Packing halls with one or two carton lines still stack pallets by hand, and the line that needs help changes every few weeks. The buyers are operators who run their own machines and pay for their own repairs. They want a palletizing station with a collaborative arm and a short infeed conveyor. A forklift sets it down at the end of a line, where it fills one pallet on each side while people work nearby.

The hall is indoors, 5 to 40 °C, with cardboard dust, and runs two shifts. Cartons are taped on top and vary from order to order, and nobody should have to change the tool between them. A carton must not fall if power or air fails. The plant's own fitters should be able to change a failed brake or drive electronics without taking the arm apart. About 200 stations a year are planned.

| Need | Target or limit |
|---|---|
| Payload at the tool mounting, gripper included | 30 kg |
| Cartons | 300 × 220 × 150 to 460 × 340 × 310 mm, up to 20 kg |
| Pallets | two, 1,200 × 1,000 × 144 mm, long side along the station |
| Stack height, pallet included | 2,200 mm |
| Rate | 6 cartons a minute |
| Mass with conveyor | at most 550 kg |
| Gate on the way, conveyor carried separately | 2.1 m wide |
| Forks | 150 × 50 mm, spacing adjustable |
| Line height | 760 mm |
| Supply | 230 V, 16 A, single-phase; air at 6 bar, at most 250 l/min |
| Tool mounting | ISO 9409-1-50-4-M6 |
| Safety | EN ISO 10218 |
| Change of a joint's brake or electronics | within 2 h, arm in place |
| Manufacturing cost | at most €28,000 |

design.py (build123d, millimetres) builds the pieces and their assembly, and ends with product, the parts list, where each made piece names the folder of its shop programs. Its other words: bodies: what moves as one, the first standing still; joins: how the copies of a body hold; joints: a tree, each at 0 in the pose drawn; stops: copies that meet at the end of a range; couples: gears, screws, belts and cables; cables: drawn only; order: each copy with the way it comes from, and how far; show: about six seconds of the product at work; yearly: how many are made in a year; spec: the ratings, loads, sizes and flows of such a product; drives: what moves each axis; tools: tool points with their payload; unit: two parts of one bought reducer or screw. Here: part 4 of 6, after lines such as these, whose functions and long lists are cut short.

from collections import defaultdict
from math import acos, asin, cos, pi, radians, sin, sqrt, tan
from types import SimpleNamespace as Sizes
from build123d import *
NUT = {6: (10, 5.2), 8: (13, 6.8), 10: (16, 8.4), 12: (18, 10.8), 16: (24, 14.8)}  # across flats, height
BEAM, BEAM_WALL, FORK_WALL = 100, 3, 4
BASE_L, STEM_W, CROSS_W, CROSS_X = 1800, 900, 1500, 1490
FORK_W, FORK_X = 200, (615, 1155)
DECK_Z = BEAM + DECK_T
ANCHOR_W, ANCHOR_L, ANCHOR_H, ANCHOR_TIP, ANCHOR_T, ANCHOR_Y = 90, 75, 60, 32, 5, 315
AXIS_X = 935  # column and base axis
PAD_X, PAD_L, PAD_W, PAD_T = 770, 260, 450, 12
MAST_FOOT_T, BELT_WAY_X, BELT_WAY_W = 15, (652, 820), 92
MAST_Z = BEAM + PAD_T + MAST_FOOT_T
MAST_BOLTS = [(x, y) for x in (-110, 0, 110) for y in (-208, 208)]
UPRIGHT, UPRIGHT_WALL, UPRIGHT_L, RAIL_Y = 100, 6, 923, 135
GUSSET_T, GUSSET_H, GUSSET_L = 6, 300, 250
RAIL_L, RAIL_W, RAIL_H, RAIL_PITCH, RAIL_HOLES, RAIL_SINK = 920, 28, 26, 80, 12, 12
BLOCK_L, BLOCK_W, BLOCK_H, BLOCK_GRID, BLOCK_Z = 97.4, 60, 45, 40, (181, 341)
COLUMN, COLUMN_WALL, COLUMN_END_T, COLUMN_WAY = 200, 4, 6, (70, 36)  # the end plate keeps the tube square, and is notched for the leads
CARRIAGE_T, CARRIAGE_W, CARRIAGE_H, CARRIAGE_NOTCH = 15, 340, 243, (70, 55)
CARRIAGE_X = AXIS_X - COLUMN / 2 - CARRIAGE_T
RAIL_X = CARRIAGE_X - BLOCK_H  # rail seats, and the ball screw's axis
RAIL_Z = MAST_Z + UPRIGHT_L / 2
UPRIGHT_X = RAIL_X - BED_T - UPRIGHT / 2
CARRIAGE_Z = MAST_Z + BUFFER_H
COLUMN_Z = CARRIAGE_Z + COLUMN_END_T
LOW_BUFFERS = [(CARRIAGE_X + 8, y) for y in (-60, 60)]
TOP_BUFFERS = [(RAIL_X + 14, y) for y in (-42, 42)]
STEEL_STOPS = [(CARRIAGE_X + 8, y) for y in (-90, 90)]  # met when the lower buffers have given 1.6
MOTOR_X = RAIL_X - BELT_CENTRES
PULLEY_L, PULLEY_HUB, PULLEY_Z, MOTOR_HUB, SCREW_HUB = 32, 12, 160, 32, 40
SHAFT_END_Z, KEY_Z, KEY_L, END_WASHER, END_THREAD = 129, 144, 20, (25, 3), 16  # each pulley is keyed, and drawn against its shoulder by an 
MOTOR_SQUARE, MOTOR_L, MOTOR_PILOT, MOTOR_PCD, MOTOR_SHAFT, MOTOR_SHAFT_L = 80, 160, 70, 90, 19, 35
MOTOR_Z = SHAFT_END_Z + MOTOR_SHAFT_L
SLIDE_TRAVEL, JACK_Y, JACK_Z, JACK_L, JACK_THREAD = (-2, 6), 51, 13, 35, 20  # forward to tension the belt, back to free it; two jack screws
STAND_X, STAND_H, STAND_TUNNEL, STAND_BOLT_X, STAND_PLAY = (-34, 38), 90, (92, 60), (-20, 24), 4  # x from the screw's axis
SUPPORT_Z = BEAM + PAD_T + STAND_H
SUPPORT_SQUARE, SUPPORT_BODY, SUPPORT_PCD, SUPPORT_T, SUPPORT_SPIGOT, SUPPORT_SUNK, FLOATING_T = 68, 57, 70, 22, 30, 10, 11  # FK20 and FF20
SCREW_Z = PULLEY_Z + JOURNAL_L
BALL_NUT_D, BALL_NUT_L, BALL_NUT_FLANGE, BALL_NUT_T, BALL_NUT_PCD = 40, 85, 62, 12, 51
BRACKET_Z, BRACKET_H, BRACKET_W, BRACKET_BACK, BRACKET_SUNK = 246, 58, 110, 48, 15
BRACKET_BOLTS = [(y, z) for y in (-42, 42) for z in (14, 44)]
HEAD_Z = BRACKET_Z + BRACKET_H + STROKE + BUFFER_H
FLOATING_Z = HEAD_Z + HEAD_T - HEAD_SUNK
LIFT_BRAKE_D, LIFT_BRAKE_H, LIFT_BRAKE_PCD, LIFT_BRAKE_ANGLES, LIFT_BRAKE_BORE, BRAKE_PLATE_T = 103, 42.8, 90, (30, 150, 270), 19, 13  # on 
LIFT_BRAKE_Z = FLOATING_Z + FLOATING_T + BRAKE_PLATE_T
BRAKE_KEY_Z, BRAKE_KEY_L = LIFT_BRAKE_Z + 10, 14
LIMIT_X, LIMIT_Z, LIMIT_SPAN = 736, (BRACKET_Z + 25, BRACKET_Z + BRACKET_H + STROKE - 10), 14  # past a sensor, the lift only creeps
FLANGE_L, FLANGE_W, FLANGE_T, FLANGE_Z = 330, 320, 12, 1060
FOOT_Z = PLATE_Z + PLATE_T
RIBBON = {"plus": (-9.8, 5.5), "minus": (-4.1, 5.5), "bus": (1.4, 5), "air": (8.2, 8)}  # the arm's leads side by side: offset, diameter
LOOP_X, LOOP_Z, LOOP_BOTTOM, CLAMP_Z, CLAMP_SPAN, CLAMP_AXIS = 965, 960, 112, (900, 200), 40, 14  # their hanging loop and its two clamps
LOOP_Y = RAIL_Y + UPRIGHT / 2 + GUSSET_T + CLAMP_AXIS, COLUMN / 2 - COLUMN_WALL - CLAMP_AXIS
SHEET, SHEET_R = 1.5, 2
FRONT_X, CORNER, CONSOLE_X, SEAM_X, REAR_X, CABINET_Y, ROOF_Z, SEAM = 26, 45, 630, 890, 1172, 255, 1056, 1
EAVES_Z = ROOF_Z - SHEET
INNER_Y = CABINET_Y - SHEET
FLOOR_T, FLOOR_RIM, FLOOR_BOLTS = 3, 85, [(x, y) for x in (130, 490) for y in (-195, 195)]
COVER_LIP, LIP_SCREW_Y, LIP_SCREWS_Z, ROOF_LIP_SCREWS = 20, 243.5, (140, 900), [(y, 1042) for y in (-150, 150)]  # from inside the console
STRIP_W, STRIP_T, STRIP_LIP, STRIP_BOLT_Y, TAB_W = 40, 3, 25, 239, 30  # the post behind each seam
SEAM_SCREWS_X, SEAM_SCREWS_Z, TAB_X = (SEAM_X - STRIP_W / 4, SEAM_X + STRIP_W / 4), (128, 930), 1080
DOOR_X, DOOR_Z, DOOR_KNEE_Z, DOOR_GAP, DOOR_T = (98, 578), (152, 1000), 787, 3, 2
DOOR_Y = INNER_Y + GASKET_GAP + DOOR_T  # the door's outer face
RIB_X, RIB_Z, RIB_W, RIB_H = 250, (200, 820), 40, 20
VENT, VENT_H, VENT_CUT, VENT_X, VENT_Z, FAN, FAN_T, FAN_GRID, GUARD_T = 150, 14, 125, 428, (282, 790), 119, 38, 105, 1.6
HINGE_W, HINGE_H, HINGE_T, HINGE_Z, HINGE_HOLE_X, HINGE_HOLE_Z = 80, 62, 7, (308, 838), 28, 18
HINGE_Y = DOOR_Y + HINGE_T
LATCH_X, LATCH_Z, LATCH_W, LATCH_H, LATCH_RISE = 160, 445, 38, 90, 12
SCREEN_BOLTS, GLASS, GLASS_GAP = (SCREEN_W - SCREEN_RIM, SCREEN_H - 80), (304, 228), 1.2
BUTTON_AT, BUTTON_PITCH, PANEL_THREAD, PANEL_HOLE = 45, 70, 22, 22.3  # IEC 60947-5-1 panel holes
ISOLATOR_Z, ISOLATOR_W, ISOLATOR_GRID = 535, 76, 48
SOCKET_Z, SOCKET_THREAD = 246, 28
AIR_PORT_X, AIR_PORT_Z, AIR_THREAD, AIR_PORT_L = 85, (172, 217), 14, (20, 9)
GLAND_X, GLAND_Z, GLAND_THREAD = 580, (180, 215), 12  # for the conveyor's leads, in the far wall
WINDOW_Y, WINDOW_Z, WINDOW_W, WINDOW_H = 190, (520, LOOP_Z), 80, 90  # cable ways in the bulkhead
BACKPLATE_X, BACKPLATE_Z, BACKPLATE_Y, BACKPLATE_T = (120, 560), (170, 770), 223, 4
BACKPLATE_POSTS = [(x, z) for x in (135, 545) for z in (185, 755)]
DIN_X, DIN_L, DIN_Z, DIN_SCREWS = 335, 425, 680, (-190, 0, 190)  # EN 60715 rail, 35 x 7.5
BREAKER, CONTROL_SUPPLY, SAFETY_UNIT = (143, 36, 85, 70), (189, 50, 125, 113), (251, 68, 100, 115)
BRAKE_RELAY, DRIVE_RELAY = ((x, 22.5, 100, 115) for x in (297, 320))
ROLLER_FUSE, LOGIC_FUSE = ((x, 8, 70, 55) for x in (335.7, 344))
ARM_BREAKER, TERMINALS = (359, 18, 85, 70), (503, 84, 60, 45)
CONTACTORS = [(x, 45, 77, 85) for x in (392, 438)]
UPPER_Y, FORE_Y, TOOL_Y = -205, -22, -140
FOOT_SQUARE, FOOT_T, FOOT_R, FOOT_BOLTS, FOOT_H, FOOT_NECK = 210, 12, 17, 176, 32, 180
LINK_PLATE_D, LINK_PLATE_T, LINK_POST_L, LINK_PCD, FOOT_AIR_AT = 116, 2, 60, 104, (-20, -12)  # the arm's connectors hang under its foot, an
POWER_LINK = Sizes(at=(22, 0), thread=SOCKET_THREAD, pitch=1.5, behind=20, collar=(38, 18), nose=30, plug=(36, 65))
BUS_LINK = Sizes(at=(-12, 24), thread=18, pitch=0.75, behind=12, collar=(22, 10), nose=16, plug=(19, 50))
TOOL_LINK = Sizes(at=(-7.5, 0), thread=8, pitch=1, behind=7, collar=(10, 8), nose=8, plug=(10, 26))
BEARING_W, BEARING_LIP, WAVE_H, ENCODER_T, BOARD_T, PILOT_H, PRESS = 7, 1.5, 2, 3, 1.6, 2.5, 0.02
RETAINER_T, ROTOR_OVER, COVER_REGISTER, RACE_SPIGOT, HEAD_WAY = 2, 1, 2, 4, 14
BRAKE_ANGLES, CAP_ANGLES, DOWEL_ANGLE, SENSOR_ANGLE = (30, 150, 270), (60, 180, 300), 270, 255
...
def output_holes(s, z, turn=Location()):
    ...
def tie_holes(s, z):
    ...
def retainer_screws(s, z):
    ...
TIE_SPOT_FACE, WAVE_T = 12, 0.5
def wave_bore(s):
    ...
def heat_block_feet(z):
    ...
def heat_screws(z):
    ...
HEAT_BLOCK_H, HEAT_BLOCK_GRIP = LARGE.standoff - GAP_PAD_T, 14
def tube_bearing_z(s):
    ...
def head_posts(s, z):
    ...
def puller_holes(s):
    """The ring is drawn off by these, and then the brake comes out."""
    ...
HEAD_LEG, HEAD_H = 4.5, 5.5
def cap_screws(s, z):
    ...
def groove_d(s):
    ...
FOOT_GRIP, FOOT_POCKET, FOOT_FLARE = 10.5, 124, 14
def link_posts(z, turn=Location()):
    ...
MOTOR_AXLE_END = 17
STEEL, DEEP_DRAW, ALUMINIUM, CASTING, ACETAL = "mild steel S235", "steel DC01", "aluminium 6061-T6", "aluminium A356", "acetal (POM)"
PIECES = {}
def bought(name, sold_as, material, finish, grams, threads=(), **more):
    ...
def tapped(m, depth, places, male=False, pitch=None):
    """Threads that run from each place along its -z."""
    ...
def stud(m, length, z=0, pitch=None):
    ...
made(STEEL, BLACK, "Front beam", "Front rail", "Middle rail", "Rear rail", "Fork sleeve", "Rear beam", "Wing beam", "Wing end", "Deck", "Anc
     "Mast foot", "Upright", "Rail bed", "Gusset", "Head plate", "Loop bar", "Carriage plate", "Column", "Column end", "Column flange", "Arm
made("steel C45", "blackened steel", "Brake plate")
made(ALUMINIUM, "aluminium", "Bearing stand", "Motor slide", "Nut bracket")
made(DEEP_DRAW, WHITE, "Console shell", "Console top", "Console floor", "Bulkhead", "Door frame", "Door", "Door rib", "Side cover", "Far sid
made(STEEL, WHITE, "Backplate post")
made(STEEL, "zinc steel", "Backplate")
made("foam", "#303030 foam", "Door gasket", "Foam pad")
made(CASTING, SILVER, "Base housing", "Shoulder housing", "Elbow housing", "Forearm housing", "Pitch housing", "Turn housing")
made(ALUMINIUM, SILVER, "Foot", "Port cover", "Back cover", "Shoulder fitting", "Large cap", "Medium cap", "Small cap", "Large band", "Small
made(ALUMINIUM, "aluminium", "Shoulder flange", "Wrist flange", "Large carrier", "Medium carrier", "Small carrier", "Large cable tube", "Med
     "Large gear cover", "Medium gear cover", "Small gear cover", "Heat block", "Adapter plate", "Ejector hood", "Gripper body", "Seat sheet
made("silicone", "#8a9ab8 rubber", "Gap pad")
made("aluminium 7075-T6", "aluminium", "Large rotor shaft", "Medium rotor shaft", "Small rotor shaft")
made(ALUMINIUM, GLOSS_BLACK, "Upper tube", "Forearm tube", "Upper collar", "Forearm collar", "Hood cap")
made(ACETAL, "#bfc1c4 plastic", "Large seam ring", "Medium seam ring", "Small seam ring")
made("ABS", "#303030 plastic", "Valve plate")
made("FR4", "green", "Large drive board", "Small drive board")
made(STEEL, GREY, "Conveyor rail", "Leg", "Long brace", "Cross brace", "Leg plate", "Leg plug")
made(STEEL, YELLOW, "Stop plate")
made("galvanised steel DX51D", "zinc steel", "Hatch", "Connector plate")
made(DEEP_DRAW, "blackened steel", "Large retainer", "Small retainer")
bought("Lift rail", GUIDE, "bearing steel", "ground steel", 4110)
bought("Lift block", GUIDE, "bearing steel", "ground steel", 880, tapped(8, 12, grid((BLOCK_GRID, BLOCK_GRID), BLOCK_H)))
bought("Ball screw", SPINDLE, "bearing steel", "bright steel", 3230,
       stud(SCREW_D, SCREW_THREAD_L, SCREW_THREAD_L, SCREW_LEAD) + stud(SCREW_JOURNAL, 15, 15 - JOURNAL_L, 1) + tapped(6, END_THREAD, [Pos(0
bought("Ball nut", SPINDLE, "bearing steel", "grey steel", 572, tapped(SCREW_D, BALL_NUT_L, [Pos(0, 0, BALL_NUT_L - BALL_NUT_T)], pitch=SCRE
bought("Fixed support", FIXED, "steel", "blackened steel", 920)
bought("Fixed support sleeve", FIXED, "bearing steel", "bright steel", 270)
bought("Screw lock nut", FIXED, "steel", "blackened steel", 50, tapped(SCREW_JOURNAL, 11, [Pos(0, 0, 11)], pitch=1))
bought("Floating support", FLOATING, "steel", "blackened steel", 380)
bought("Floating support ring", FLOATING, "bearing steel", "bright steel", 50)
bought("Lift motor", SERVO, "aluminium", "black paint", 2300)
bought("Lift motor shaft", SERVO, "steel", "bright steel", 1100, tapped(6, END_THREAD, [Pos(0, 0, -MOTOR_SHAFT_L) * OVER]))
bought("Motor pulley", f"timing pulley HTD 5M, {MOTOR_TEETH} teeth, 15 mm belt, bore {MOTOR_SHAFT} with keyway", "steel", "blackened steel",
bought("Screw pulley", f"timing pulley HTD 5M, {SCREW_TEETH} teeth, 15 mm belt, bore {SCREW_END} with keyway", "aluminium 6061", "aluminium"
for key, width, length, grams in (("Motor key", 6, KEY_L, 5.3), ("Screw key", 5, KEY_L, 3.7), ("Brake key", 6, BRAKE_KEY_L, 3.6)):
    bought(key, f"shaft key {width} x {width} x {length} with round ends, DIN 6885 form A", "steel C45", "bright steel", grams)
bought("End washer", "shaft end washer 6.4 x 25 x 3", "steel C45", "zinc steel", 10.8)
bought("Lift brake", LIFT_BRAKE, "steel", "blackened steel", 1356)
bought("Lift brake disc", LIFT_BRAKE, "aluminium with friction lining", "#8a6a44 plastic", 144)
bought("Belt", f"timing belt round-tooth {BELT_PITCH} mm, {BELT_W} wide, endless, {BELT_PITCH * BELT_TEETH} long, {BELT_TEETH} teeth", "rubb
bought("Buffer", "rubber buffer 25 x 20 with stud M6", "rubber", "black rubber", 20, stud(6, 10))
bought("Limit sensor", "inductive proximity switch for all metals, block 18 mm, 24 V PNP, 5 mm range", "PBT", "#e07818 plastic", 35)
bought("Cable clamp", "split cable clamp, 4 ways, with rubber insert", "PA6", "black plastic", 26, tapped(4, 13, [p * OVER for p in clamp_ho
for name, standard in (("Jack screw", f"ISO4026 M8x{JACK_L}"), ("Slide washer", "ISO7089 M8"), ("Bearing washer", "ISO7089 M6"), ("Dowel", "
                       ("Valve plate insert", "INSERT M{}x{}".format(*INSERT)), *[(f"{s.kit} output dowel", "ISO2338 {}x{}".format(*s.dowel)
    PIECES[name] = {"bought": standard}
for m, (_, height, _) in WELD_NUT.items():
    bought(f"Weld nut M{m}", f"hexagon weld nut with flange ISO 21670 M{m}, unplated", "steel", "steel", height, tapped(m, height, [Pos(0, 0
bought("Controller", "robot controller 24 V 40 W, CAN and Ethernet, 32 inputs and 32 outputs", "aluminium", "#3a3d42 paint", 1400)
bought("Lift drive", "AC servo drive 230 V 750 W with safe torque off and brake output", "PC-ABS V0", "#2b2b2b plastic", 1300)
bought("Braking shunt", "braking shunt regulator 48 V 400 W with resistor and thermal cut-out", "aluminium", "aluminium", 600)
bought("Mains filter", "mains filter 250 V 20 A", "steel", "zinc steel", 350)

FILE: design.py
bought("Arm supply", "enclosed power supply 230 V to 48 V 62 A 3000 W with fan and constant current limit", "aluminium", "aluminium", 4000)
bought("Air valve", "solenoid valve 3/2, G1/4, 24 V 3 W, latching", "aluminium", "aluminium", 220)
bought("Air regulator", "filter regulator G1/4 with gauge and pressure switch 24 V, 0.5 to 8 bar", "aluminium", "#d8d8d8 paint", 380)
bought("Din rail", f"top-hat rail EN 60715, 35 x 7.5, {DIN_L} long", "steel", "zinc steel", 140)
bought("Breaker", "circuit breaker 2-pole C20, 230 V", "PA6 V0", "#e6e6e2 plastic", 240)
bought("Contactor", "safety contactor 3 x 32 A at 60 V DC with paralleling links and precharge resistor, coil 24 V, with mirror contact", "PA6 V0", "#8c9094 plastic", 480)
bought("Arm breaker", "circuit breaker 1-pole B63, 60 V DC", "PA6 V0", "#e6e6e2 plastic", 120)
bought("Fuse terminal", "rail fuse terminal with fuse 5 x 20, 2 A slow", "PA6 V0", "black plastic", 20)
bought("Safety relay", "safety relay, two channels, 4 force-guided contacts 6 A, coil 24 V", "PA6 V0", "#e8c820 plastic", 190)
bought("Control supply", "rail power supply 230 V to 24 V 10 A 240 W with overcurrent shutdown", "aluminium", "#4a6ea8 paint", 1000)
bought("Safety unit", "safety controller 24 V, 16 redundant channels", "PA6 V0", "#e8c820 plastic", 420)
bought("Terminal strip", "rail terminal block set, 14 ways, 32 A, with earth terminals", "PA6 V0", "#9a9a96 plastic", 260)
bought("Window trim", "edge protection grommet for 1.5 mm sheet, 80 x 90", "rubber EPDM", "black rubber", 8)
bought("Earth stud", "flanged weld stud M6 x 12 for the earth wire", "steel", "copper", 3.4, stud(6, 11, 12))
bought("Earth lug", "crimp ring terminal M6 for 2.5 mm2", "copper", "tin", 2)
bought("Vent", "filter louvre 150 x 150 for a 125 cut-out", "ABS V0", "#d5d5d8 plastic", 130, tapped(4, 13, grid((FAN_GRID, FAN_GRID), -12, OVER)))
bought("Filter mat", "filter mat G3, 116 x 116 x 10", "felt", "white felt", 5)
bought("Fan frame", "fan 120 x 38, 24 V 6 W", "PBT", "black plastic", 170)
bought("Fan wheel", "fan 120 x 38, 24 V 6 W", "PBT", "black plastic", 70)
bought("Fan guard", "wire finger guard for a 120 fan", "steel", "chrome", 40)
for leaf, side, depth in (("Hinge fixed leaf", 1, HINGE_Y - CABINET_Y), ("Hinge door leaf", -1, HINGE_T)):
    bought(leaf, "cabinet hinge 80 x 62, 180 degrees, screwed from behind", "zinc", "#2a2a2a paint", 95, tapped(5, depth - 0.4, [p * Pos(0, 0, -depth) * OVER for p in hinge_holes(side)]))
LOCK = "quarter-turn cabinet latch with escutcheon 38 x 90"
bought("Latch housing", LOCK, "zinc", "chrome", 110, stud(PANEL_THREAD, 14, pitch=1.5))
bought("Latch spindle", LOCK, "zinc", "grey steel", 18, tapped(4, 9, [Pos(0, 0, -17) * OVER]))
bought("Latch cam", LOCK, "steel", "zinc steel", 28)
for nut, thread, pitch, grams in (("Panel nut", PANEL_THREAD, 1.5, 10), ("Socket nut", SOCKET_THREAD, 1.5, 13), ("Gland nut", GLAND_THREAD, 1.5, 3.3), ("Air port nut", AIR_THREAD, 1, 4),
                                  ("Bus inlet nut", BUS_LINK.thread, BUS_LINK.pitch, 7)):
    bought(nut, f"panel nut M{thread} x {pitch}", "brass", "nickel", grams, tapped(thread, 5, [Pos()], pitch=pitch))
bought("Screen case", "15 inch touch panel computer 24 V 30 W", "aluminium", "#55565a paint", 3000, tapped(4, 6, grid(SCREEN_BOLTS, 0, OVER)))
bought("Screen glass", "15 inch touch panel computer 24 V 30 W", "glass", "#050505 plastic", 350)
for body, part, sold_as, fixed, moving in (("Stop button body", "Stop button head", "emergency stop button 22 mm, 32 mm head, twist release, 2 NC", "grey plastic", "#c0282e plastic"),
                                           ("Selector body", "Selector knob", "selector switch 22 mm, 2 positions, 24 V", "black plastic", "black plastic"),
                                           ("Push button body", "Push button plunger", "metal push button 22 mm, momentary, 24 V", "stainless steel", "stainless steel")):
    bought(body, sold_as, "PA6", fixed, 35, stud(PANEL_THREAD, 12, pitch=1.5))
    bought(part, sold_as, "PA6", moving, 8)
for colour, finish in (("Red", "#c4141c plastic"), ("Green", "#22d22e plastic")):
    bought(f"{colour} dome", f"LED signal dome 68 mm, {colour.lower()}, 24 V 2 W", "PC", finish, 70, stud(PANEL_THREAD, 19, pitch=1.5))
MAIN_SWITCH = "main switch 32 A, 3-pole, red and yellow, plate 76 x 76"
bought("Isolator plate", MAIN_SWITCH, "ABS V0", "#f4dc14 plastic", 35)
bought("Isolator knob", MAIN_SWITCH, "PA6 V0", "#c81e14 plastic", 25)
bought("Isolator body", MAIN_SWITCH, "PA6 V0", "black plastic", 170, tapped(4, 10, grid((ISOLATOR_GRID, ISOLATOR_GRID), -SHEET)))
CONNECTORS = (("Mains inlet", "Mains insert", "circular mains inlet plug 28 mm, 2 poles and earth, 250 V 25 A"), ("Guard socket", "Guard insert", "circular panel socket 28 mm, 7-pole, 24 V"))
for shell, insert, sold_as in CONNECTORS:
    bought(shell, sold_as, "zinc", "nickel", 70, stud(SOCKET_THREAD, 21, pitch=1.5))
    bought(insert, sold_as, "PBT V0", "black plastic", 12)
bought("Air port", f"bulkhead push-in union for 8 mm hose, M{AIR_THREAD} x 1", "brass", "nickel", 24, stud(AIR_THREAD, AIR_PORT_L[0] - 1, pitch=1))

# gear size, its mean and peak torque, grams of the reducer's five parts; motor torque, rated and peak amperes, grams of stack and rotor
RATINGS = {"Large": (50, (1096, 1534), (1550, 2000, 2640, 460, 900), 9, (56, 78), (1207, 720)), "Medium": (40, (586, 841), (2700, 750, 1090, 280, 490), 4.3, (27, 44), (549, 342)),
           "Small": (25, (113, 178), (700, 245, 320, 110, 145), 1.25, (7.6, 19), (160, 109))}
for s in (LARGE, MEDIUM, SMALL):
    frame_size, torque, weights, motor_torque, amperes, (stack_grams, rotor_grams) = RATINGS[s.name]
    built = "in a hollow unit" if s.unit else "on an output bearing"
    reducer = f"strain wave reducer, high-torque cup set {frame_size} {built} to drawing, crossed rollers {s.roller} on track {s.out_d}, {s.ratio} to 1, {torque[0]} N m mean, {torque[1]} peak"
    motor = f"frameless torque motor {s.stator_d} x {s.stack}, bore {s.rotor_bore}, {motor_torque} N m, 48 V {amperes[0]} A, {amperes[1]} A peak, with thermistor"
    bought(f"{s.name} circular spline", reducer, "alloy steel", "grey steel", weights[0], tapped(s.tie_m, TIE_THREAD, tie_holes(s, s.cover)))
    bought(f"{s.name} output bearing", reducer, "bearing steel", "ground steel", weights[1], [] if s.unit else tapped(s.flange_m, RACE_THREAD, flange_holes(s, 0)))
    bought(f"{s.name} output ring", reducer, "bearing steel", "bright steel", weights[2], tapped(s.out_m, s.out - s.flange_t - 3, output_holes(s, -s.out, OVER)))
    bought(f"{s.name} flexspline", reducer, "alloy steel", "blackened steel", weights[3])
    bought(f"{s.name} wave generator", reducer, "bearing steel", "bright steel", weights[4])
    bought(f"{s.name} stator", motor, "laminated silicon steel", "steel", stack_grams)
    bought(f"{s.name} end winding", motor, "copper, potted", "copper", 185 if s.kit == "Large" else 40)
    bought(f"{s.name} rotor", motor, "steel ring with neodymium magnets", "nickel", rotor_grams)
    PIECES[f"{s.name} cap seal"] = {"bought": f"ORING {groove_d(s):g}x{CORD}", "material": "rubber NBR", "finish": "black rubber"}
for s, hold, scale in ((LARGE, 9, 1), (MEDIUM, 5, 1), (SMALL, 1.5, 0.3)):
    brake = f"spring-applied hollow brake {hold} N m, 48 V 7 W, {s.brake_d} x {s.brake_t}"
    bought(f"{s.name} brake", brake, "steel", "blackened steel", 540 * scale, tapped(2.5, 3, head_posts(s, s.brake_t)))
    bought(f"{s.name} brake disc", brake, "steel with friction lining", "#8a6a44 plastic", 70 * scale)
bought("Lead tie", f"push-mount cable tie 3.6 wide, for a {TIE_PEG} hole in {BOARD_T} sheet", "PA6", "black plastic", 0.5)
for s, scale in ((LARGE, 1), (SMALL, 0.3)):
    shaft_bearing, tube_bearing = f"thin section bearing {s.journal} x {s.bearing_d} x {BEARING_W}, radial, sealed", f"thin section bearing {s.tube_end} x {s.tube_bearing[0]} x {s.tube_bearing[1]}, radial, sealed"
    encoder = f"dual absolute magnetic encoder {s.ring_d} mm, 17 and 20 bit, 3.3 V"
    for ring in ("outer", "inner"):
        bought(f"{s.kit} shaft bearing {ring} ring", shaft_bearing, "bearing steel", "ground steel", 25 * scale ** 0.5)
        bought(f"{s.kit} tube bearing {ring} ring", tube_bearing, "bearing steel", "ground steel", 12 if s is LARGE else 2)
    bought(f"{s.kit} wave washer", f"wave spring washer for a {s.bearing_d} bearing, {s.bearing_d - 0.4:g} x {wave_bore(s)} x {WAVE_T}, 75 N", "spring steel", "bright steel", 2.5 if s is LARGE else 1.6, flexible=True)
    bought(f"{s.kit} motor encoder ring", encoder, "steel", "black magnetic rim on steel", 22 * scale, tapped(2, ENCODER_T, puller_holes(s)))
    bought(f"{s.kit} output encoder ring", encoder, "steel", "black magnetic rim on steel", 13 * scale)
    bought(f"{s.kit} encoder head", encoder, "FR4", "#1c3c8c plastic", 14 * scale)
    bought(f"{s.kit} standoff", f"hexagon standoff M3 x {s.standoff}, male and female", "brass", "brass", 6, stud(3, 6) + tapped(3, 7, [Pos(0, 0, s.standoff)]))

for shell, plug, c, sold_as, grams in (("Power inlet", "Power plug", POWER_LINK, "circular power connector M30, keyed, 2 poles for 10 mm2, 60 V 70 A", (90, 110)),
                                      ("Bus inlet", "Bus plug", BUS_LINK, "circular connector M16, keyed, 6 poles, 150 V 5 A", (16, 28)),
                                      ("Tool socket", "Tool plug", TOOL_LINK, "circular connector M8, A-coded, 4 poles, 60 V DC 3 A", (4, 4))):
    bought(shell, f"{sold_as}, panel part", "brass", "nickel", grams[0], stud(c.thread, c.behind - 0.5, pitch=c.pitch) + tapped(c.nose, c.collar[1] - 1, [Pos(0, 0, c.collar[1])], pitch=c.pitch))
    bought(plug, f"{sold_as}, cable part", "PA6 V0", "black plastic", grams[1], stud(c.nose, c.collar[1] - 2, c.collar[1], c.pitch))
bought("Connector post", f"hexagon standoff M4 x {LINK_POST_L}, male and female", "brass", "brass", 21, stud(4, 8) + tapped(4, 8, [Pos(0, 0, LINK_POST_L)]))
bought("Tool coupling", f"rotary bulkhead push-in union for 6 mm hose, M{TOOL_AIR_THREAD} x 1", "brass", "nickel", 14, stud(TOOL_AIR_THREAD, TOOL_AIR_L[0] - 0.5, pitch=1))
bought("Hose union", "push-in reducing union for 8 and 6 mm hose", "PBT", "black plastic", 6)
bought("Ejector", "multistage vacuum ejector, 5 to 6 bar, sucks 180 l/min for 105 l/min of air, with non-return valve and silencer", "aluminium", "#30343a paint", 140)
bought("Release valve", "solenoid valve 2/2, normally shut, M8, 48 V 2 W, with plug", "brass", "nickel", 55, stud(8, 4))
bought("Air tee", "push-in tee for 6 mm hose, with fixing stud M6", "brass", "nickel", 24, stud(6, 8))
bought("Hose bush", "push-in grommet for a 16 mm hole, bore 13", "rubber EPDM", "black rubber", 0.5)
bought("Vacuum switch", "vacuum switch M5, dry contact, to 24 V, with plug", "brass", "nickel", 20, stud(5, 4))
bought("Valve ball", f"precision ball {VALVE_BALL} mm, acetal", ACETAL, "white plastic", 0.38, rattles=True)
bought("Plenum seal", f"sponge cord {SEAL_CORD} mm with an airtight skin, joined to a ring 1,213 long", "foam EPDM", "black rubber", 4.3)
bought("Carton", "carton 460 x 340 x 310", "card", "#eebb7e paint", 600, prop=True)
bought("Leveller base", "levelling foot M16 x 100, base 105 with anchor hole", "PA6", "black plastic", 130)
bought("Leveller stud", "levelling foot M16 x 100, base 105 with anchor hole", "steel", "zinc steel", 190, stud(16, 85, 129))
ROLLER, MOTOR_ROLLER = (f"{kind} 60 x 470 with double sprocket 06B, {SPROCKET_TEETH} teeth" for kind in ("conveyor roller with sprung axle", "motor roller 24 V 35 W, 4 N m, 0.2 m/s, brushless gear motor with its driver,"))
bought("Roller", ROLLER, "steel", "zinc steel", 1400)
bought("Roller axle", ROLLER, "steel", "bright steel", 600)
bought("Motor roller", MOTOR_ROLLER, "steel", "zinc steel", 1400)
bought("Motor roller axle", MOTOR_ROLLER, "steel", "bright steel", 2200, [thread for turn in (Location(), OVER) for thread in tapped(AXLE, MOTOR_AXLE_END - 1, [turn * Pos(0, 0, WEB_Y + MOTOR_AXLE_END)], True)])
bought("Chain", f"roller chain 06B-1, simplex, {2 * CHAIN_SPAN + SPROCKET_TEETH} pitches", "steel", "blackened steel", 133)
bought("Carton sensor", "diffuse photoelectric sensor M12 x 1, 24 V PNP, 150 mm range", "brass", "nickel", 30, stud(EYE_THREAD, sum(EYE_L) - 2, EYE_L[1] - 1, 1))
bought("Sensor nut", "panel nut M12 x 1", "brass", "nickel", 5.8, tapped(EYE_THREAD, 5, [Pos()], pitch=1))


# ======== Where each copy lies, what it moves with, how it is held, and the order in which it goes in

PLACES, BODIES, JOINS = defaultdict(list), defaultdict(list), []


def put(piece, body, *places):
    first = len(PLACES[piece]) + 1
    PLACES[piece] += places
    names = [f"{piece}-{first + k}" for k in range(len(places))]
    BODIES[body] += names
    return names


def join(kind, these, those):
    """Each to each, if one of the two lists has a single copy; else in pairs."""
    count = max(len(these), len(those))
    JOINS.extend([a, b, kind] for a, b in zip(these * (count // len(these)), those * (count // len(those))))


def way_of(place):
    return Plane(place).z_dir


def first(names):
    return [{"put": names}]


def fit(names, way, travel):
    return [{"put": names, "from": [round(v, 6) for v in way], "travel": travel}]


def each(names, way, travel):
    return [step for name in names for step in fit([name], way, travel)]


def aside(name, steps, way, travel):
    return [{"group": name, "steps": steps}] + fit(["@" + name], way, travel)


def onward(steps, via):
    """Carries each copy on from the end of its first move: via gives the further moves from that point."""
    further = []
    for step in steps:
        lift = Vector(step["from"]) * step["travel"]
        for name in step["put"]:
            piece, number = name.rsplit("-", 1)
            further.append({"put": [name], "path": [[round(v, 3) for v in move] for move in (lift, *via(PLACES[piece][int(number) - 1].position + lift))]})
    return further


def by_door(steps):
    return onward(steps, lambda start: (Vector(sum(DOOR_X) / 2, 0, sum(DOOR_Z) / 2) - start, Y * -400))


def by_vent(steps):
    return onward(steps, lambda start: (Y * 50, Vector(VENT_X, start.Y + 50, VENT_Z[0]) - start - Y * 50, Y * -200))


def along_axis(piece, body, places, travel):
    """Puts copies that go in along their own -z: one step for each direction."""
    ways = defaultdict(list)
    for name, place in zip(put(piece, body, *places), places):
        ways[tuple(round(v, 6) + 0 for v in way_of(place))].append(name)
    return [step for way, names in ways.items() for step in fit(names, way, travel)]


SCREW_NAMES = {"ISO4762": "Cap screw", "ISO7380": "Button screw", "ISO10642": "Countersunk screw"}


def screws(m, length, body, places, at=Location(), standard="ISO4762", finish="blackened steel"):
    """Cap and countersunk screws are of class 10.9; those of the lift, the arm and the gripper go in with medium thread locker.
    The eight in the valve plate's inserts go in dry, with 2 N m, since thread locker cracks ABS."""
    piece = f"{SCREW_NAMES[standard]} M{m:g}x{length}"
    PIECES[piece] = {"bought": f"{standard} M{m:g}x{length}", "finish": finish}
    return along_axis(piece, body, [at * p for p in places], length + 2)


def buttons(m, length, body, places, at=Location()):
    return screws(m, length, body, places, at, "ISO7380", "stainless steel")


def sunk_screws(m, length, body, places, at=Location(), finish="zinc steel"):
    return screws(m, length, body, places, at, "ISO10642", finish)


def nuts(m, places, travel, body="frame"):
    PIECES[f"Nut M{m}"] = {"bought": f"ISO4032 M{m}", "finish": "zinc steel"}
    return along_axis(f"Nut M{m}", body, places, travel)


def weld_nuts(m, sheet, places):
    """Resistance-welded on the back of a sheet."""
    start, steps = len(PLACES[f"Weld nut M{m}"]), along_axis(f"Weld nut M{m}", "frame", places, 10)
    join("weld", sheet, [f"Weld nut M{m}-{start + k + 1}" for k in range(len(places))])
    return steps


def earth_stud(at, sheet, body="frame"):
    stud = put("Earth stud", body, at)
    join("weld", stud, sheet)  # stud welding; masked for coating
    return fit(stud, way_of(at), 15)


def lay_earth(at, turns, body="frame"):
    """Ring terminals under a nut, on a welded stud."""
    steps = [step for k, turn in enumerate(turns) for step in fit(put("Earth lug", body, at * Pos(0, 0, EARTH_SEAT + k * EARTH_LUG_T) * Rot(0, 0, turn)), way_of(at), 15)]
    return steps + nuts(6, [at * Pos(0, 0, EARTH_SEAT + len(turns) * EARTH_LUG_T)], 15, body)


def lay_base():
    z, rail_y, wing = BEAM / 2, (STEM_W - BEAM) / 2, (CROSS_X + BEAM / 2, (CROSS_W - BEAM) / 2)
    sides = (-1, 1)
    beam = put("Front beam", "frame", frame((BEAM / 2, -rail_y, z), Z, Y))
    front = put("Front rail", "frame", *[frame((BEAM / 2, s * rail_y, z), Z * s, X) for s in sides])
    sleeves = put("Fork sleeve", "frame", *[frame((x, -STEM_W / 2, z), Z, Y) for x in FORK_X])
    middle = put("Middle rail", "frame", *[Pos(RAIL_ENDS[1][0], y, z) for y in (-rail_y, -RAIL_Y, RAIL_Y, rail_y)])
    rear = put("Rear rail", "frame", *[Pos(RAIL_ENDS[2][0], s * rail_y, z) for s in sides])
    back = put("Rear beam", "frame", frame((BASE_L - BEAM / 2, -CROSS_W / 2, z), Z, Y))
    wings = put("Wing beam", "frame", *[frame((wing[0], s * wing[1], z), Z * -s, Y * -s) for s in sides])
    ends = put("Wing end", "frame", *[frame((wing[0], s * wing[1], z), Z * s, X) for s in sides])
    pad = put("Mast pad", "frame", Pos(PAD_X, 0, BEAM))
    deck = put("Deck", "frame", Pos(0, 0, BEAM))
    anchors = put("Anchor bracket", "frame", *[frame((0, s * ANCHOR_Y, 0), Z, -X) for s in sides], *[frame(((CROSS_X + BASE_L) / 2, s * CROSS_W / 2, 0), Z, Y * s) for s in sides])
    for these, those in ((beam, front), (front, sleeves[:1]), (sleeves[:1], middle), (middle, sleeves[1:]), (sleeves[1:], rear), (rear, back), (rear, wings), (wings, ends), (ends, back),
                         (pad, middle[1:3] + sleeves[:1]), (deck, beam + front + rear + back + ends), (anchors[:2], beam), (anchors[2:], ends)):
        join("weld", these, those)  # MAG
    steps = first(beam) + [step for names in (front, sleeves[:1], middle, sleeves[1:], rear, back, wings, ends, pad) for step in fit(names, Z, 110)]
    under = [step for m, places in DECK_NUTS.items() for step in weld_nuts(m, deck, [Pos(x, y, BEAM) * OVER for x, y in places])]
    steps += aside("deck", first(deck) + under + earth_stud(DECK_EARTH, deck), Z, 110) + lay_earth(DECK_EARTH, [90])
    return steps + fit(anchors[:2], -X, 20) + fit(anchors[2:3], -Y, 20) + fit(anchors[3:], Y, 20)


def lay_clamp(at, wall, body, way, travel):
    return fit(put("Cable clamp", body, at), way, travel) + buttons(4, 16, body, [p * OVER for p in clamp_holes(-wall)], at)

def lay_mast():
    foot = put("Mast foot", "frame", Pos(PAD_X, 0, MAST_Z - MAST_FOOT_T))
    uprights = put("Upright", "frame", *[frame((UPRIGHT_X, y, MAST_Z), X, Z) for y in (-RAIL_Y, RAIL_Y)])
    rails = [frame((RAIL_X, y, RAIL_Z), X, Z) for y in (-RAIL_Y, RAIL_Y)]
    beds, outside = put("Rail bed", "frame", *rails), RAIL_Y + UPRIGHT / 2
    gussets = put("Gusset", "frame", *[frame((PAD_X, y, MAST_Z), -Y, X) for y in (-outside, outside + GUSSET_T)])
    head = put("Head plate", "frame", Pos(RAIL_X, 0, HEAD_Z))
    bar_at = frame((LOOP_X, outside, CLAMP_Z[0]), Y, X)
    bar = put("Loop bar", "frame", bar_at)
    for these, those in ((foot, uprights), (beds, uprights), (gussets, uprights), (foot, gussets), (head, uprights), (bar, uprights[1:])):
        join("weld", these, those)  # MAG
    steps = first(foot) + fit(uprights, Z, 30) + fit(beds, X, 30) + fit(gussets, Z, 30) + fit(head, Z, 90) + fit(bar, Y, 20)
    steps = aside("mast", steps + earth_stud(MAST_EARTH, uprights[1:]) + earth_stud(NEAR_MAST_EARTH, uprights[:1]), Z, 30)
    steps += lay_earth(MAST_EARTH, (0, 180)) + lay_earth(NEAR_MAST_EARTH, (0, 90)) + lay_clamp(bar_at * Pos(0, 0, GUSSET_T), GUSSET_T, "frame", Y, 20)
    steps += screws(10, 25, "frame", [Pos(PAD_X + x, y, MAST_Z) for x, y in MAST_BOLTS])
    steps += fit(put("Lift rail", "frame", *rails), X, 40) + screws(8, 25, "frame", [r * Pos(x, 0, RAIL_H - RAIL_SINK) for r in rails for x in RAIL_SCREWS])
    for z in BLOCK_Z:
        steps += fit(put("Lift block", "column", *[r * Pos(z - RAIL_Z, 0) for r in rails]), Z, 930)
    steps += along_axis("Buffer", "frame", [Pos(x, y, MAST_Z) for x, y in LOW_BUFFERS] + [Pos(x, y, HEAD_Z) * OVER for x, y in TOP_BUFFERS], 12)
    return steps + nuts(10, [Pos(x, y, MAST_Z) for x, y in STEEL_STOPS], 12) + screws(10, 20, "frame", [Pos(x, y, MAST_Z + NUT[10][1]) for x, y in STEEL_STOPS])


def lay_pulley(piece, key, at, body):
    end = at * Pos(0, 0, PULLEY_Z - PULLEY_L) * OVER
    steps = fit(put(key, body, at * Pos(0, 0, KEY_Z)), X, 10) + fit(put(piece, body, at * Pos(0, 0, PULLEY_Z)), -Z, PULLEY_L + 2)
    return steps + along_axis("End washer", body, [end], 5) + screws(6, 16, body, [Pos(0, 0, END_WASHER[1])], end)


def between_uprights(name, steps, rise):
    return [{"group": name, "steps": steps}, {"put": ["@" + name], "path": [[0, 0, rise], [-260, 0, 0]]}]


def lay_lift():
    """Screw, brake, column and motor."""
    screw_at, motor_at = Pos(RAIL_X, 0), Pos(MOTOR_X, 0)
    at = lambda z: screw_at * Pos(0, 0, z)
    screw, sleeve = put("Ball screw", "lift screw", at(SCREW_Z)), put("Fixed support sleeve", "lift screw", at(SUPPORT_Z))
    nut = first(screw + put("Ball nut", "column", at(BRACKET_Z))) + fit(put("Nut bracket", "column", at(BRACKET_Z)), Z, 800)
    nut += screws(6, 25, "column", circle(BALL_NUT_PCD, DIAGONALS, BRACKET_Z - BALL_NUT_T, OVER), screw_at)
    drive = first(put("Bearing stand", "frame", at(SUPPORT_Z - STAND_H))) + fit(put("Fixed support", "frame", at(SUPPORT_Z)) + sleeve, Z, 35)
    drive += screws(6, 25, "frame", circle(SUPPORT_PCD, DIAGONALS, SUPPORT_Z + SUPPORT_T - SUPPORT_SUNK), screw_at) + aside("screw and nut", nut, Z, 100)
    drive += fit(put("Screw lock nut", "lift screw", at(PULLEY_Z + 0.5)), -Z, 50) + lay_pulley("Screw pulley", "Screw key", screw_at, "lift screw")
    steps = between_uprights("screw drive", drive, MAST_FOOT_T + 3) + screws(8, 100, "frame", [Pos(x, y, SUPPORT_Z) for x, y in STAND_BOLTS], screw_at)
    ring = put("Floating support ring", "lift screw", at(FLOATING_Z))
    join("press", ring, screw)
    steps += fit(put("Floating support", "frame", at(FLOATING_Z)) + ring, Z, 70) + fit(put("Brake plate", "frame", at(LIFT_BRAKE_Z - BRAKE_PLATE_T)), Z, 60)
    under = [screw_at * p for p in circle(SUPPORT_PCD, DIAGONALS, HEAD_Z, OVER)]
    steps += along_axis("Bearing washer", "frame", under, 10) + screws(6, 30, "frame", [p * Pos(0, 0, 1.6) for p in under]) + fit(put("Brake key", "lift screw", at(BRAKE_KEY_Z)), X, 50)
    steps += fit(put("Lift brake", "frame", at(LIFT_BRAKE_Z)) + put("Lift brake disc", "lift screw", at(LIFT_BRAKE_Z)), Z, 50)
    steps += buttons(5, 50, "frame", circle(LIFT_BRAKE_PCD, LIFT_BRAKE_ANGLES, LIFT_BRAKE_Z + LIFT_BRAKE_H), screw_at)

    column, end = put("Column", "column", frame((AXIS_X, 0, COLUMN_Z), X, Z)), put("Column end", "column", Pos(AXIS_X, 0, CARRIAGE_Z))
    carriage, flange = put("Carriage plate", "column", frame((CARRIAGE_X, 0, CARRIAGE_Z), X, Y)), put("Column flange", "column", Pos(AXIS_X, 0, FLANGE_Z))
    for these, those in ((column, end + carriage + flange), (end, carriage)):
        join("weld", these, those)  # MAG
    steps += aside("column", first(column) + fit(end, -Z, 20) + fit(carriage, -X, 20) + fit(flange, Z, 20) + lay_clamp(frame((LOOP_X, LOOP_Y[1] + CLAMP_AXIS, CLAMP_Z[1]), -Y, X), COLUMN_WALL, "column", -Z, 80), X, 120)
    steps += screws(8, 25, "column", [frame((CARRIAGE_X + CARRIAGE_T, y, z), X, Z) for y, z in BLOCK_SCREWS])
    steps += screws(8, 90, "column", [frame((RAIL_X - BRACKET_BACK + BRACKET_SUNK, y, BRACKET_Z + z), -X, Z) for y, z in BRACKET_BOLTS])
    sensors = [frame((LIMIT_X, RAIL_Y - UPRIGHT / 2, z), -Y, Z) for z in LIMIT_Z]
    steps += fit(put("Limit sensor", "frame", *sensors), -X, 100) + screws(4, 12, "frame", [p * Pos(x, 0, 6) for p in sensors for x in (-LIMIT_SPAN, LIMIT_SPAN)])

    face = motor_at * Pos(0, 0, MOTOR_Z)
    motor = first(put("Lift motor", "frame", face) + put("Lift motor shaft", "lift motor", face)) + lay_pulley("Motor pulley", "Motor key", motor_at, "lift motor")
    motor += fit(put("Motor slide", "frame", motor_at * Pos(0, 0, MAST_Z)), -Z, 50) + [{**step, "travel": MOTOR_L + 15} for step in screws(6, 20, "frame", circle(MOTOR_PCD, DIAGONALS, 8), face)]
    motor += along_axis("Jack screw", "frame", [frame((RAIL_X + STAND_X[0] - JACK_L, y, MAST_Z + JACK_Z), -X, Z) for y in (-JACK_Y, JACK_Y)], MOTOR_SQUARE + JACK_L)
    bolts = [Pos(x, y) for x, y in SLIDE_BOLTS]
    steps += between_uprights("lift motor", motor, 8) + along_axis("Slide washer", "frame", [face * p for p in bolts], 10) + screws(8, 50, "frame", bolts, face * Pos(0, 0, 1.6))
    # The endless belt goes round the screw's pulley before the stand is set down, and the jack screws tension it before the slide is clamped
    return steps + [{"put": put("Belt", "frame", motor_at * Pos(0, 0, PULLEY_Z - (PULLEY_L + PULLEY_HUB) / 2)), "in_place": "wound"}]


def facing_near(x, y, z):
    return frame((x, y, z), -Y, X)


def behind(places, depth):
    return [p * Pos(0, 0, -depth) * OVER for p in places]


def lay_posts():
    """The seam strips, and the front roof on them."""
    steps = []
    for side in (-1, 1):
        strip = put("Seam strip", "frame", Pos(SEAM_X, side * INNER_Y, DECK_Z) * Rot(0, 0, 90 + 90 * side))
        holes = [p for x in SEAM_SCREWS_X for p in seam_screws(x, side)] + [p for p in roof_screws(*SEAM_SCREWS_X) if side * p.position.Y > 0]
        steps += aside(f"post {side:+}", first(strip) + weld_nuts(5, strip, behind(holes, SHEET + STRIP_T)), Y * side, 40)
    steps += buttons(5, 10, "frame", [Pos(x, y, DECK_Z + STRIP_T) for x, y in DECK_NUTS[5]])
    roof = put("Front roof", "frame", Pos())
    steps += aside("front roof", first(roof) + weld_nuts(5, roof, on_bulkhead(ROOF_LIP_SCREWS)) + earth_stud(ROOF_EARTH, roof) + lay_earth(ROOF_EARTH, [0]), -X, 320)
    return steps + buttons(5, 10, "frame", roof_screws(SEAM_SCREWS_X[0]))


def lay_covers():
    steps = []
    for piece, side, earth, lugs in (("Side cover", -1, COVER_EARTHS[2], [180]), ("Far side cover", 1, COVER_EARTHS[0], (0, 180))):
        cover = put(piece, "frame", Pos())
        steps += aside(piece.lower(), first(cover) + weld_nuts(5, cover, on_bulkhead(lip_screws(side))) + earth_stud(earth, cover) + lay_earth(earth, lugs), Y * side, 40)
        steps += buttons(5, 10, "frame", seam_screws(SEAM_SCREWS_X[0], side))
    steps += by_door(buttons(5, 8, "frame", behind(on_bulkhead(lip_screws(-1) + lip_screws(1) + ROOF_LIP_SCREWS), 2 * SHEET)))
    rear = put("Rear cover", "frame", Pos())
    back = first(rear) + earth_stud(COVER_EARTHS[1], rear) + lay_earth(COVER_EARTHS[1], [180])
    for side, place in zip((-1, 1), behind(roof_screws(TAB_X), SHEET + STRIP_T)):
        tab = put("Roof tab", "frame", Pos(TAB_X, side * INNER_Y, EAVES_Z - STRIP_T) * Rot(0, 0, 90 + 90 * side))
        join("weld", tab, rear)  # TIG
        back += fit(tab, Z, 10) + weld_nuts(5, tab, [place])
    steps += aside("rear cover", back, X, 300) + buttons(5, 10, "frame", seam_screws(SEAM_SCREWS_X[1], -1) + seam_screws(SEAM_SCREWS_X[1], 1))
    return steps + fit(put("Rear roof", "frame", Pos()), X, 300) + buttons(5, 10, "frame", roof_screws(SEAM_SCREWS_X[1], TAB_X))


BACKPLATE = facing_near(0, BACKPLATE_Y, 0)
RAIL_UNITS = [("Breaker", BREAKER), ("Control supply", CONTROL_SUPPLY), ("Safety unit", SAFETY_UNIT), ("Safety relay", BRAKE_RELAY), ("Safety relay", DRIVE_RELAY),
              ("Fuse terminal", ROLLER_FUSE), ("Fuse terminal", LOGIC_FUSE), ("Arm breaker", ARM_BREAKER), *[("Contactor", unit) for unit in CONTACTORS], ("Terminal strip", TERMINALS)]


def panel_unit(pieces, nut, place):
    """A one-hole unit goes in from the front, and its nut from behind."""
    names = [name for piece in pieces for name in put(piece, "frame", place)]
    return fit(names, way_of(place), 50) + by_door(fit(put(nut, "frame", place * Pos(0, 0, -SHEET)), -way_of(place), 46))


def lay_console():
    shell, top, floor = put("Console shell", "frame", Pos()), put("Console top", "frame", Pos()), put("Console floor", "frame", Pos(0, 0, DECK_Z))
    wall = frame((CONSOLE_X - SHEET, 0, 0), X, Y)
    bulkhead, stop = put("Bulkhead", "frame", wall), put("Door frame", "frame", facing_near(0, DOOR_T - INNER_Y, 0))
    posts = put("Backplate post", "frame", *[facing_near(x, INNER_Y, z) for x, z in BACKPLATE_POSTS])
    join("weld", shell, top + floor + bulkhead + stop + posts)  # TIG, ground flush
    trims = put("Window trim", "frame", *[wall * Pos(WINDOW_Y, z) for z in WINDOW_Z])
    join("snap", trims, bulkhead)
    steps = first(shell) + fit(stop, Y, 20) + fit(posts, -Y, 20) + fit(floor, -Z, 20) + earth_stud(FLOOR_EARTH, floor) + fit(top, Z, 20) + fit(bulkhead, X, 20) + fit(trims, X, 20)
    steps += weld_nuts(5, bulkhead, [wall * p for p in hatch_screws(SHEET)])
    steps = [{"group": "console", "steps": steps}, {"put": ["@console"], "path": [[0, 0, 15], [-40, 0, 0]]}]
    steps += by_door(screws(6, 16, "frame", [Pos(x, y, DECK_Z + FLOOR_T) for x, y in FLOOR_BOLTS]) + lay_earth(FLOOR_EARTH, (0, 180, 270)))
    steps += [{"put": put("Hatch", "frame", wall * Pos(0, 0, -SHEET)), "path": [[-200, 0, 0], [0, 0, 200], [0, -500, 0]]}] + by_door(buttons(5, 8, "frame", hatch_screws(-SHEET, OVER), wall))
    steps += lay_covers()

    case, glass = put("Screen case", "frame", SCREEN), put("Screen glass", "frame", SCREEN)
    join("glue", glass, case)
    steps += fit(case + glass, SLOPE_NORMAL, 55) + by_door([{**step, "travel": 55} for step in buttons(4, 6, "frame", grid(SCREEN_BOLTS, -SHEET, OVER), SCREEN)])
    controls = [("Stop button body", "Stop button head"), ("Selector body", "Selector knob")] + 3 * [("Push button body", "Push button plunger")]
    for pieces, place in zip(controls + [("Red dome",), ("Green dome",)], BUTTONS + DOMES):
        steps += panel_unit(pieces, "Panel nut", place)
    for (body, insert, _), socket, port in zip(CONNECTORS, SOCKETS, AIR_PORTS):
        steps += panel_unit((body, insert), "Socket nut", socket) + panel_unit(("Air port",), "Air port nut", port)
        join("press", [f"{insert}-1"], [f"{body}-1"])
    steps += [step for place in GLANDS for step in panel_unit(("Gland",), "Gland nut", place)]
    steps += by_door(fit(put("Isolator body", "frame", ISOLATOR), X, 20)) + fit(put("Isolator plate", "frame", ISOLATOR) + put("Isolator knob", "main switch", ISOLATOR), -X, 20)
    steps += buttons(4, 16, "frame", grid((ISOLATOR_GRID, ISOLATOR_GRID), 7), ISOLATOR)

    plate = first(put("Backplate", "frame", BACKPLATE))
    for piece, unit in PLATE_UNITS.items():
        plate += fit(put(piece, "frame", BACKPLATE * Pos(*unit[:2])), -Y, 20) + buttons(4, 6, "frame", lug_holes(unit, 2), BACKPLATE * Pos(*unit[:2]))
    rail = put("Din rail", "frame", BACKPLATE * Pos(DIN_X, DIN_Z))
    plate += fit(rail, -Y, 20) + buttons(4, 6, "frame", [Pos(DIN_X + x, DIN_Z, 1) for x in DIN_SCREWS], BACKPLATE)
    units = [name for piece, unit in RAIL_UNITS for name in put(piece, "frame", BACKPLATE * Pos(unit[0], DIN_Z))]
    join("snap", units, rail)
    steps += aside("backplate", plate + fit(units, -Y, 20), -Y, 520) + screws(6, 12, "frame", [Pos(x, z) for x, z in BACKPLATE_POSTS], BACKPLATE)
    gasket = put("Door gasket", "frame", facing_near(0, -INNER_Y, 0))
    join("glue", gasket, stop)  # self-adhesive
    return steps + fit(gasket, -Y, 20)


def lay_door():
    door, rib = put("Door", "door", facing_near(0, DOOR_T - DOOR_Y, 0)), put("Door rib", "door", frame((RIB_X, DOOR_T - DOOR_Y, RIB_Z[0]), Y, Z))
    join("weld", door, rib)  # spot welds
    faces, latch = [facing_near(VENT_X, -DOOR_Y, z) for z in VENT_Z], facing_near(LATCH_X, -DOOR_Y, LATCH_Z)
    vents, mats = put("Vent", "door", *faces), put("Filter mat", "door", *[p * Pos(0, 0, -7) for p in faces])
    join("snap", vents, door)
    join("press", mats, vents)
    fan = faces[0] * Pos(0, 0, -12) * OVER
    inlet = first(vents[:1]) + fit(mats[:1], Y, 20) + fit(put("Fan frame", "door", fan) + put("Fan wheel", "door", fan), Y, 20)
    inlet += fit(put("Fan guard", "door", fan * Pos(0, 0, FAN_T)), Y, 10) + screws(4, 50, "door", grid((FAN_GRID, FAN_GRID), FAN_T + GUARD_T), fan)
    steps = first(door) + fit(rib, Y, 20) + earth_stud(DOOR_EARTH, door, "door") + lay_earth(DOOR_EARTH, [0], "door")
    steps += fit(put("Latch housing", "door", latch) + put("Latch spindle", "latch", latch), -Y, 25) + fit(put("Panel nut", "door", latch * Pos(0, 0, -DOOR_T)), Y, 20)
    hinges = [facing_near(HINGE_X, -HINGE_Y, z) for z in HINGE_Z]
    for hinge in hinges:
        steps += fit(put("Hinge door leaf", "door", hinge) + put("Hinge fixed leaf", "frame", hinge), -Y, 20)
    steps += buttons(5, 8, "door", [h * p * Pos(0, 0, -HINGE_T - DOOR_T) * OVER for h in hinges for p in hinge_holes(-1)])
    inside = buttons(5, 8, "frame", [h * p * Pos(0, 0, INNER_Y - HINGE_Y) * OVER for h in hinges for p in hinge_holes(1)])
    inside += fit(put("Latch cam", "latch", latch), Y, 10) + screws(4, 6, "latch", [Pos(0, 0, -17.1) * OVER], latch)
    return aside("door", steps, -Y, 70) + by_vent(inside) + aside("inlet", inlet, -Y, 70) + aside("outlet", first(vents[1:]) + fit(mats[1:], Y, 20), -Y, 30)


def seat(centre, h, y, z, branch_way):
    """The frame of housing h, whose branch lies on centre at this y."""
    return frame(Vector(centre.X, y, centre.Z) - z * h.branch_z, z, -branch_way)


BASE_SEAT = seat(SHOULDER, BASE_HOUSING, 0, Z, -Y)
SHOULDER_SEAT = seat(SHOULDER, SHOULDER_HOUSING, UPPER_Y, -Y, UPPER_WAY)
ELBOW_SEAT = seat(ELBOW, ELBOW_HOUSING, UPPER_Y, -Y, -UPPER_WAY)
FOREARM_SEAT = seat(ELBOW, FOREARM_HOUSING, FORE_Y, Y, FORE_WAY)
PITCH_SEAT = seat(WRIST, PITCH_HOUSING, FORE_Y, Y, -FORE_WAY)
TURN_SEAT = seat(WRIST, TURN_HOUSING, TOOL_Y, Z, Y)
TOOL = Pos(WRIST.X, TOOL_Y, 0)
LINK_PLATE = Pos(AXIS_X, 0, FOOT_Z + FOOT_H - FOOT_GRIP - LINK_POST_L - LINK_PLATE_T)
TOOL_SOCKET, TOOL_COUPLING = (TOOL * Pos(*at, TOOL_FACE_Z + TOOL_PILOT_L) * OVER for at in (TOOL_LINK.at, (TOOL_AIR_X, 0)))
UNION = PITCH_SEAT * frame((-PITCH_HOUSING.reach - UNION_AT, RIBBON["air"][0], PITCH_HOUSING.window[1]), -X, Z)
MODULES = {}


def lay_cap(h, at, body):
    s = h.size
    lid = first(put(f"{s.name} cap", body, at * Pos(0, 0, h.end))) + fit(put(f"{s.name} cap seal", body, at * Pos(0, 0, h.end - CAP_SPIGOT / 2)), -way_of(at), 10)
    return aside(f"{body} {s.name.lower()} cap", lid, way_of(at), 25) + screws(s.cap_m, s.cap_l, body, cap_screws(s, h.end + s.cap_h - s.cap_m - 0.5), at)


def lay_module(axis, h, at, case, fixed, output, clock):
    """Fills the housing case at its seat. fixed and output are bodies; clock is the output's x."""
    s, back, spin = h.size, way_of(at), f"{axis} rotor"
    out = frame(at.position, back, clock)
    own = lambda piece, body, z=0, place=at: put(f"{s.name} {piece}", body, place * Pos(0, 0, z))
    kit = lambda piece, body, z: put(f"{s.kit} {piece}", body, at * Pos(0, 0, z))

    spline, ring, flex, wave = own("circular spline", fixed), own("output ring", output, 0, out), own("flexspline", output, 0, out), own("wave generator", spin)
    race = own("output bearing", fixed)
    if s.unit:
        steps = fit(spline + race + ring + flex, -back, s.back + 45) + screws(s.flange_m, s.flange_l, fixed, flange_holes(s, -s.flange_t, OVER), at)
    else:
        steps = fit(race + ring + flex, -back, s.back + 45) + fit(spline, back, h.end) + screws(s.flange_m, s.flange_l, fixed, flange_holes(s, s.teeth1), at)
    pin = put(f"{s.kit} output dowel", output, out * dowel_hole(s, -s.out - s.dowel[1] / 2)[0])
    join("press", pin, ring)
    steps += fit(pin, -back, 15)
    shaft, magnets = own("rotor shaft", spin), own("rotor", spin)
    inner = [kit("shaft bearing inner ring", spin, z) for z in (s.front, s.rear)]
    outer = [kit("shaft bearing outer ring", fixed, z) for z in (s.front, s.rear)]
    front = first(own("gear cover", fixed)) + fit(inner[0] + outer[0], -back, 15) + fit(kit("retainer", fixed, s.front), -back, 10)
    front += sunk_screws(3, s.retainer[3], fixed, retainer_screws(s, s.front - RETAINER_T), at)
    runner = first(shaft) + fit(magnets, -back, s.stack + 35) + aside(f"{axis} gear cover", front, -back, 30) + fit(wave, -back, 25) + fit(inner[1] + outer[1], back, 35)
    steps += aside(spin, runner, back, h.end)
    cup, stack = own("carrier", fixed), own("stator", fixed)
    coils = own("end winding", fixed, s.stack1) + put(f"{s.name} end winding", fixed, at * Pos(0, 0, s.stack0) * OVER)
    steps += fit(kit("wave washer", fixed, s.rear + BEARING_W), back, h.end - s.rear) + aside(f"{axis} stator", first(cup) + fit(stack + coils, -back, s.stack + 20), back, h.end)
    steps += screws(s.tie_m, s.tie_l, fixed, tie_holes(s, s.tie_z), at)
    tube, tube_inner, tube_outer = own("cable tube", output), kit("tube bearing inner ring", output, tube_bearing_z(s)), kit("tube bearing outer ring", spin, tube_bearing_z(s))
    steps += fit(tube, back, h.end + s.out) + fit(tube_inner + tube_outer, back, 20)
    brake, on_carrier = getattr(h, "brake", s.name), at * Pos(0, 0, s.wall1)
    steps += fit(put(f"{brake} brake", fixed, on_carrier) + put(f"{brake} brake disc", spin, on_carrier), back, 30) + screws(s.brake_m, 25 if s.brake_t > 15 else 20, fixed, circle(s.brake_pcd, BRAKE_ANGLES, s.brake1), at)
    motor_scale, output_scale = kit("motor encoder ring", spin, s.brake1 + 1), kit("output encoder ring", output, s.brake1 + 1)
    steps += fit(motor_scale + output_scale, back, 15) + fit(kit("encoder head", fixed, s.brake1), back, 15) + screws(2.5, 8, fixed, head_posts(s, s.brake1 + HEAD_H), at)
    steps += along_axis(f"{s.kit} standoff", fixed, [at * p for p in circle(s.post_pcd, s.posts, s.wall1)], 10)
    if s.kit == "Large":
        steps += fit(put("Heat block", fixed, on_carrier), back, 40) + screws(3, 20, fixed, heat_block_feet(HEAT_BLOCK_GRIP), on_carrier)
        steps += fit(put("Gap pad", fixed, on_carrier * Pos(0, 0, HEAT_BLOCK_H)), back, 20)
    board, tie = kit("drive board", fixed, s.board), put("Lead tie", fixed, at * Pos(s.tie_x, TIE_Y, s.board + BOARD_T))
    join("snap", tie, board)
    steps += fit(board, back, 40) + fit(tie, back, 15) + screws(3, 6, fixed, circle(s.post_pcd, s.posts, s.board + BOARD_T), at)
    if s.kit == "Large":
        steps += screws(3, 10, fixed, heat_screws(s.board + BOARD_T), at)
    cover = own("seam ring", fixed, h.mouth) if h.mouth else own("band", fixed)
    steps += fit(cover, -back, 25)
    join("press", cover, case if h.mouth else spline if s.unit else race)
    join("glue", motor_scale, shaft)  # retaining compound of low strength, which lets the ring be drawn off
    for these, those in ((inner[0] + inner[1] + magnets + wave + tube_outer, shaft), (stack, cup), (output_scale + ring, tube)):
        join("glue", these, those)  # retaining compound
    MODULES[axis] = Sizes(size=s, housing=h, at=at, fixed=fixed, output=output, motor=stack + magnets, gear=wave + flex)
    return steps, out * Pos(0, 0, -s.out)


def lay_connectors():
    """Under the foot. The station's plugs and hose are put in while the arm hangs above the column."""
    plate = LINK_PLATE * Pos(0, 0, LINK_PLATE_T)
    steps = first(put("Connector plate", "column", LINK_PLATE))
    for piece, nut, at in (("Power inlet", "Socket nut", POWER_LINK.at), ("Bus inlet", "Bus inlet nut", BUS_LINK.at), ("Air port", "Air port nut", FOOT_AIR_AT)):
        steps += along_axis(piece, "column", [LINK_PLATE * Pos(*at) * OVER], 25) + fit(put(nut, "column", plate * Pos(*at) * OVER), Z, 25)
    steps = along_axis("Connector post", "column", [plate * p for p in link_posts(LINK_POST_L, OVER)], 35) + aside("connector plate", steps, -Z, 25) + buttons(4, 8, "column", link_posts(0, OVER), LINK_PLATE)
    return steps + [step for piece, c in (("Power plug", POWER_LINK), ("Bus plug", BUS_LINK)) for step in along_axis(piece, "column", [LINK_PLATE * Pos(*c.at) * OVER], 20)]
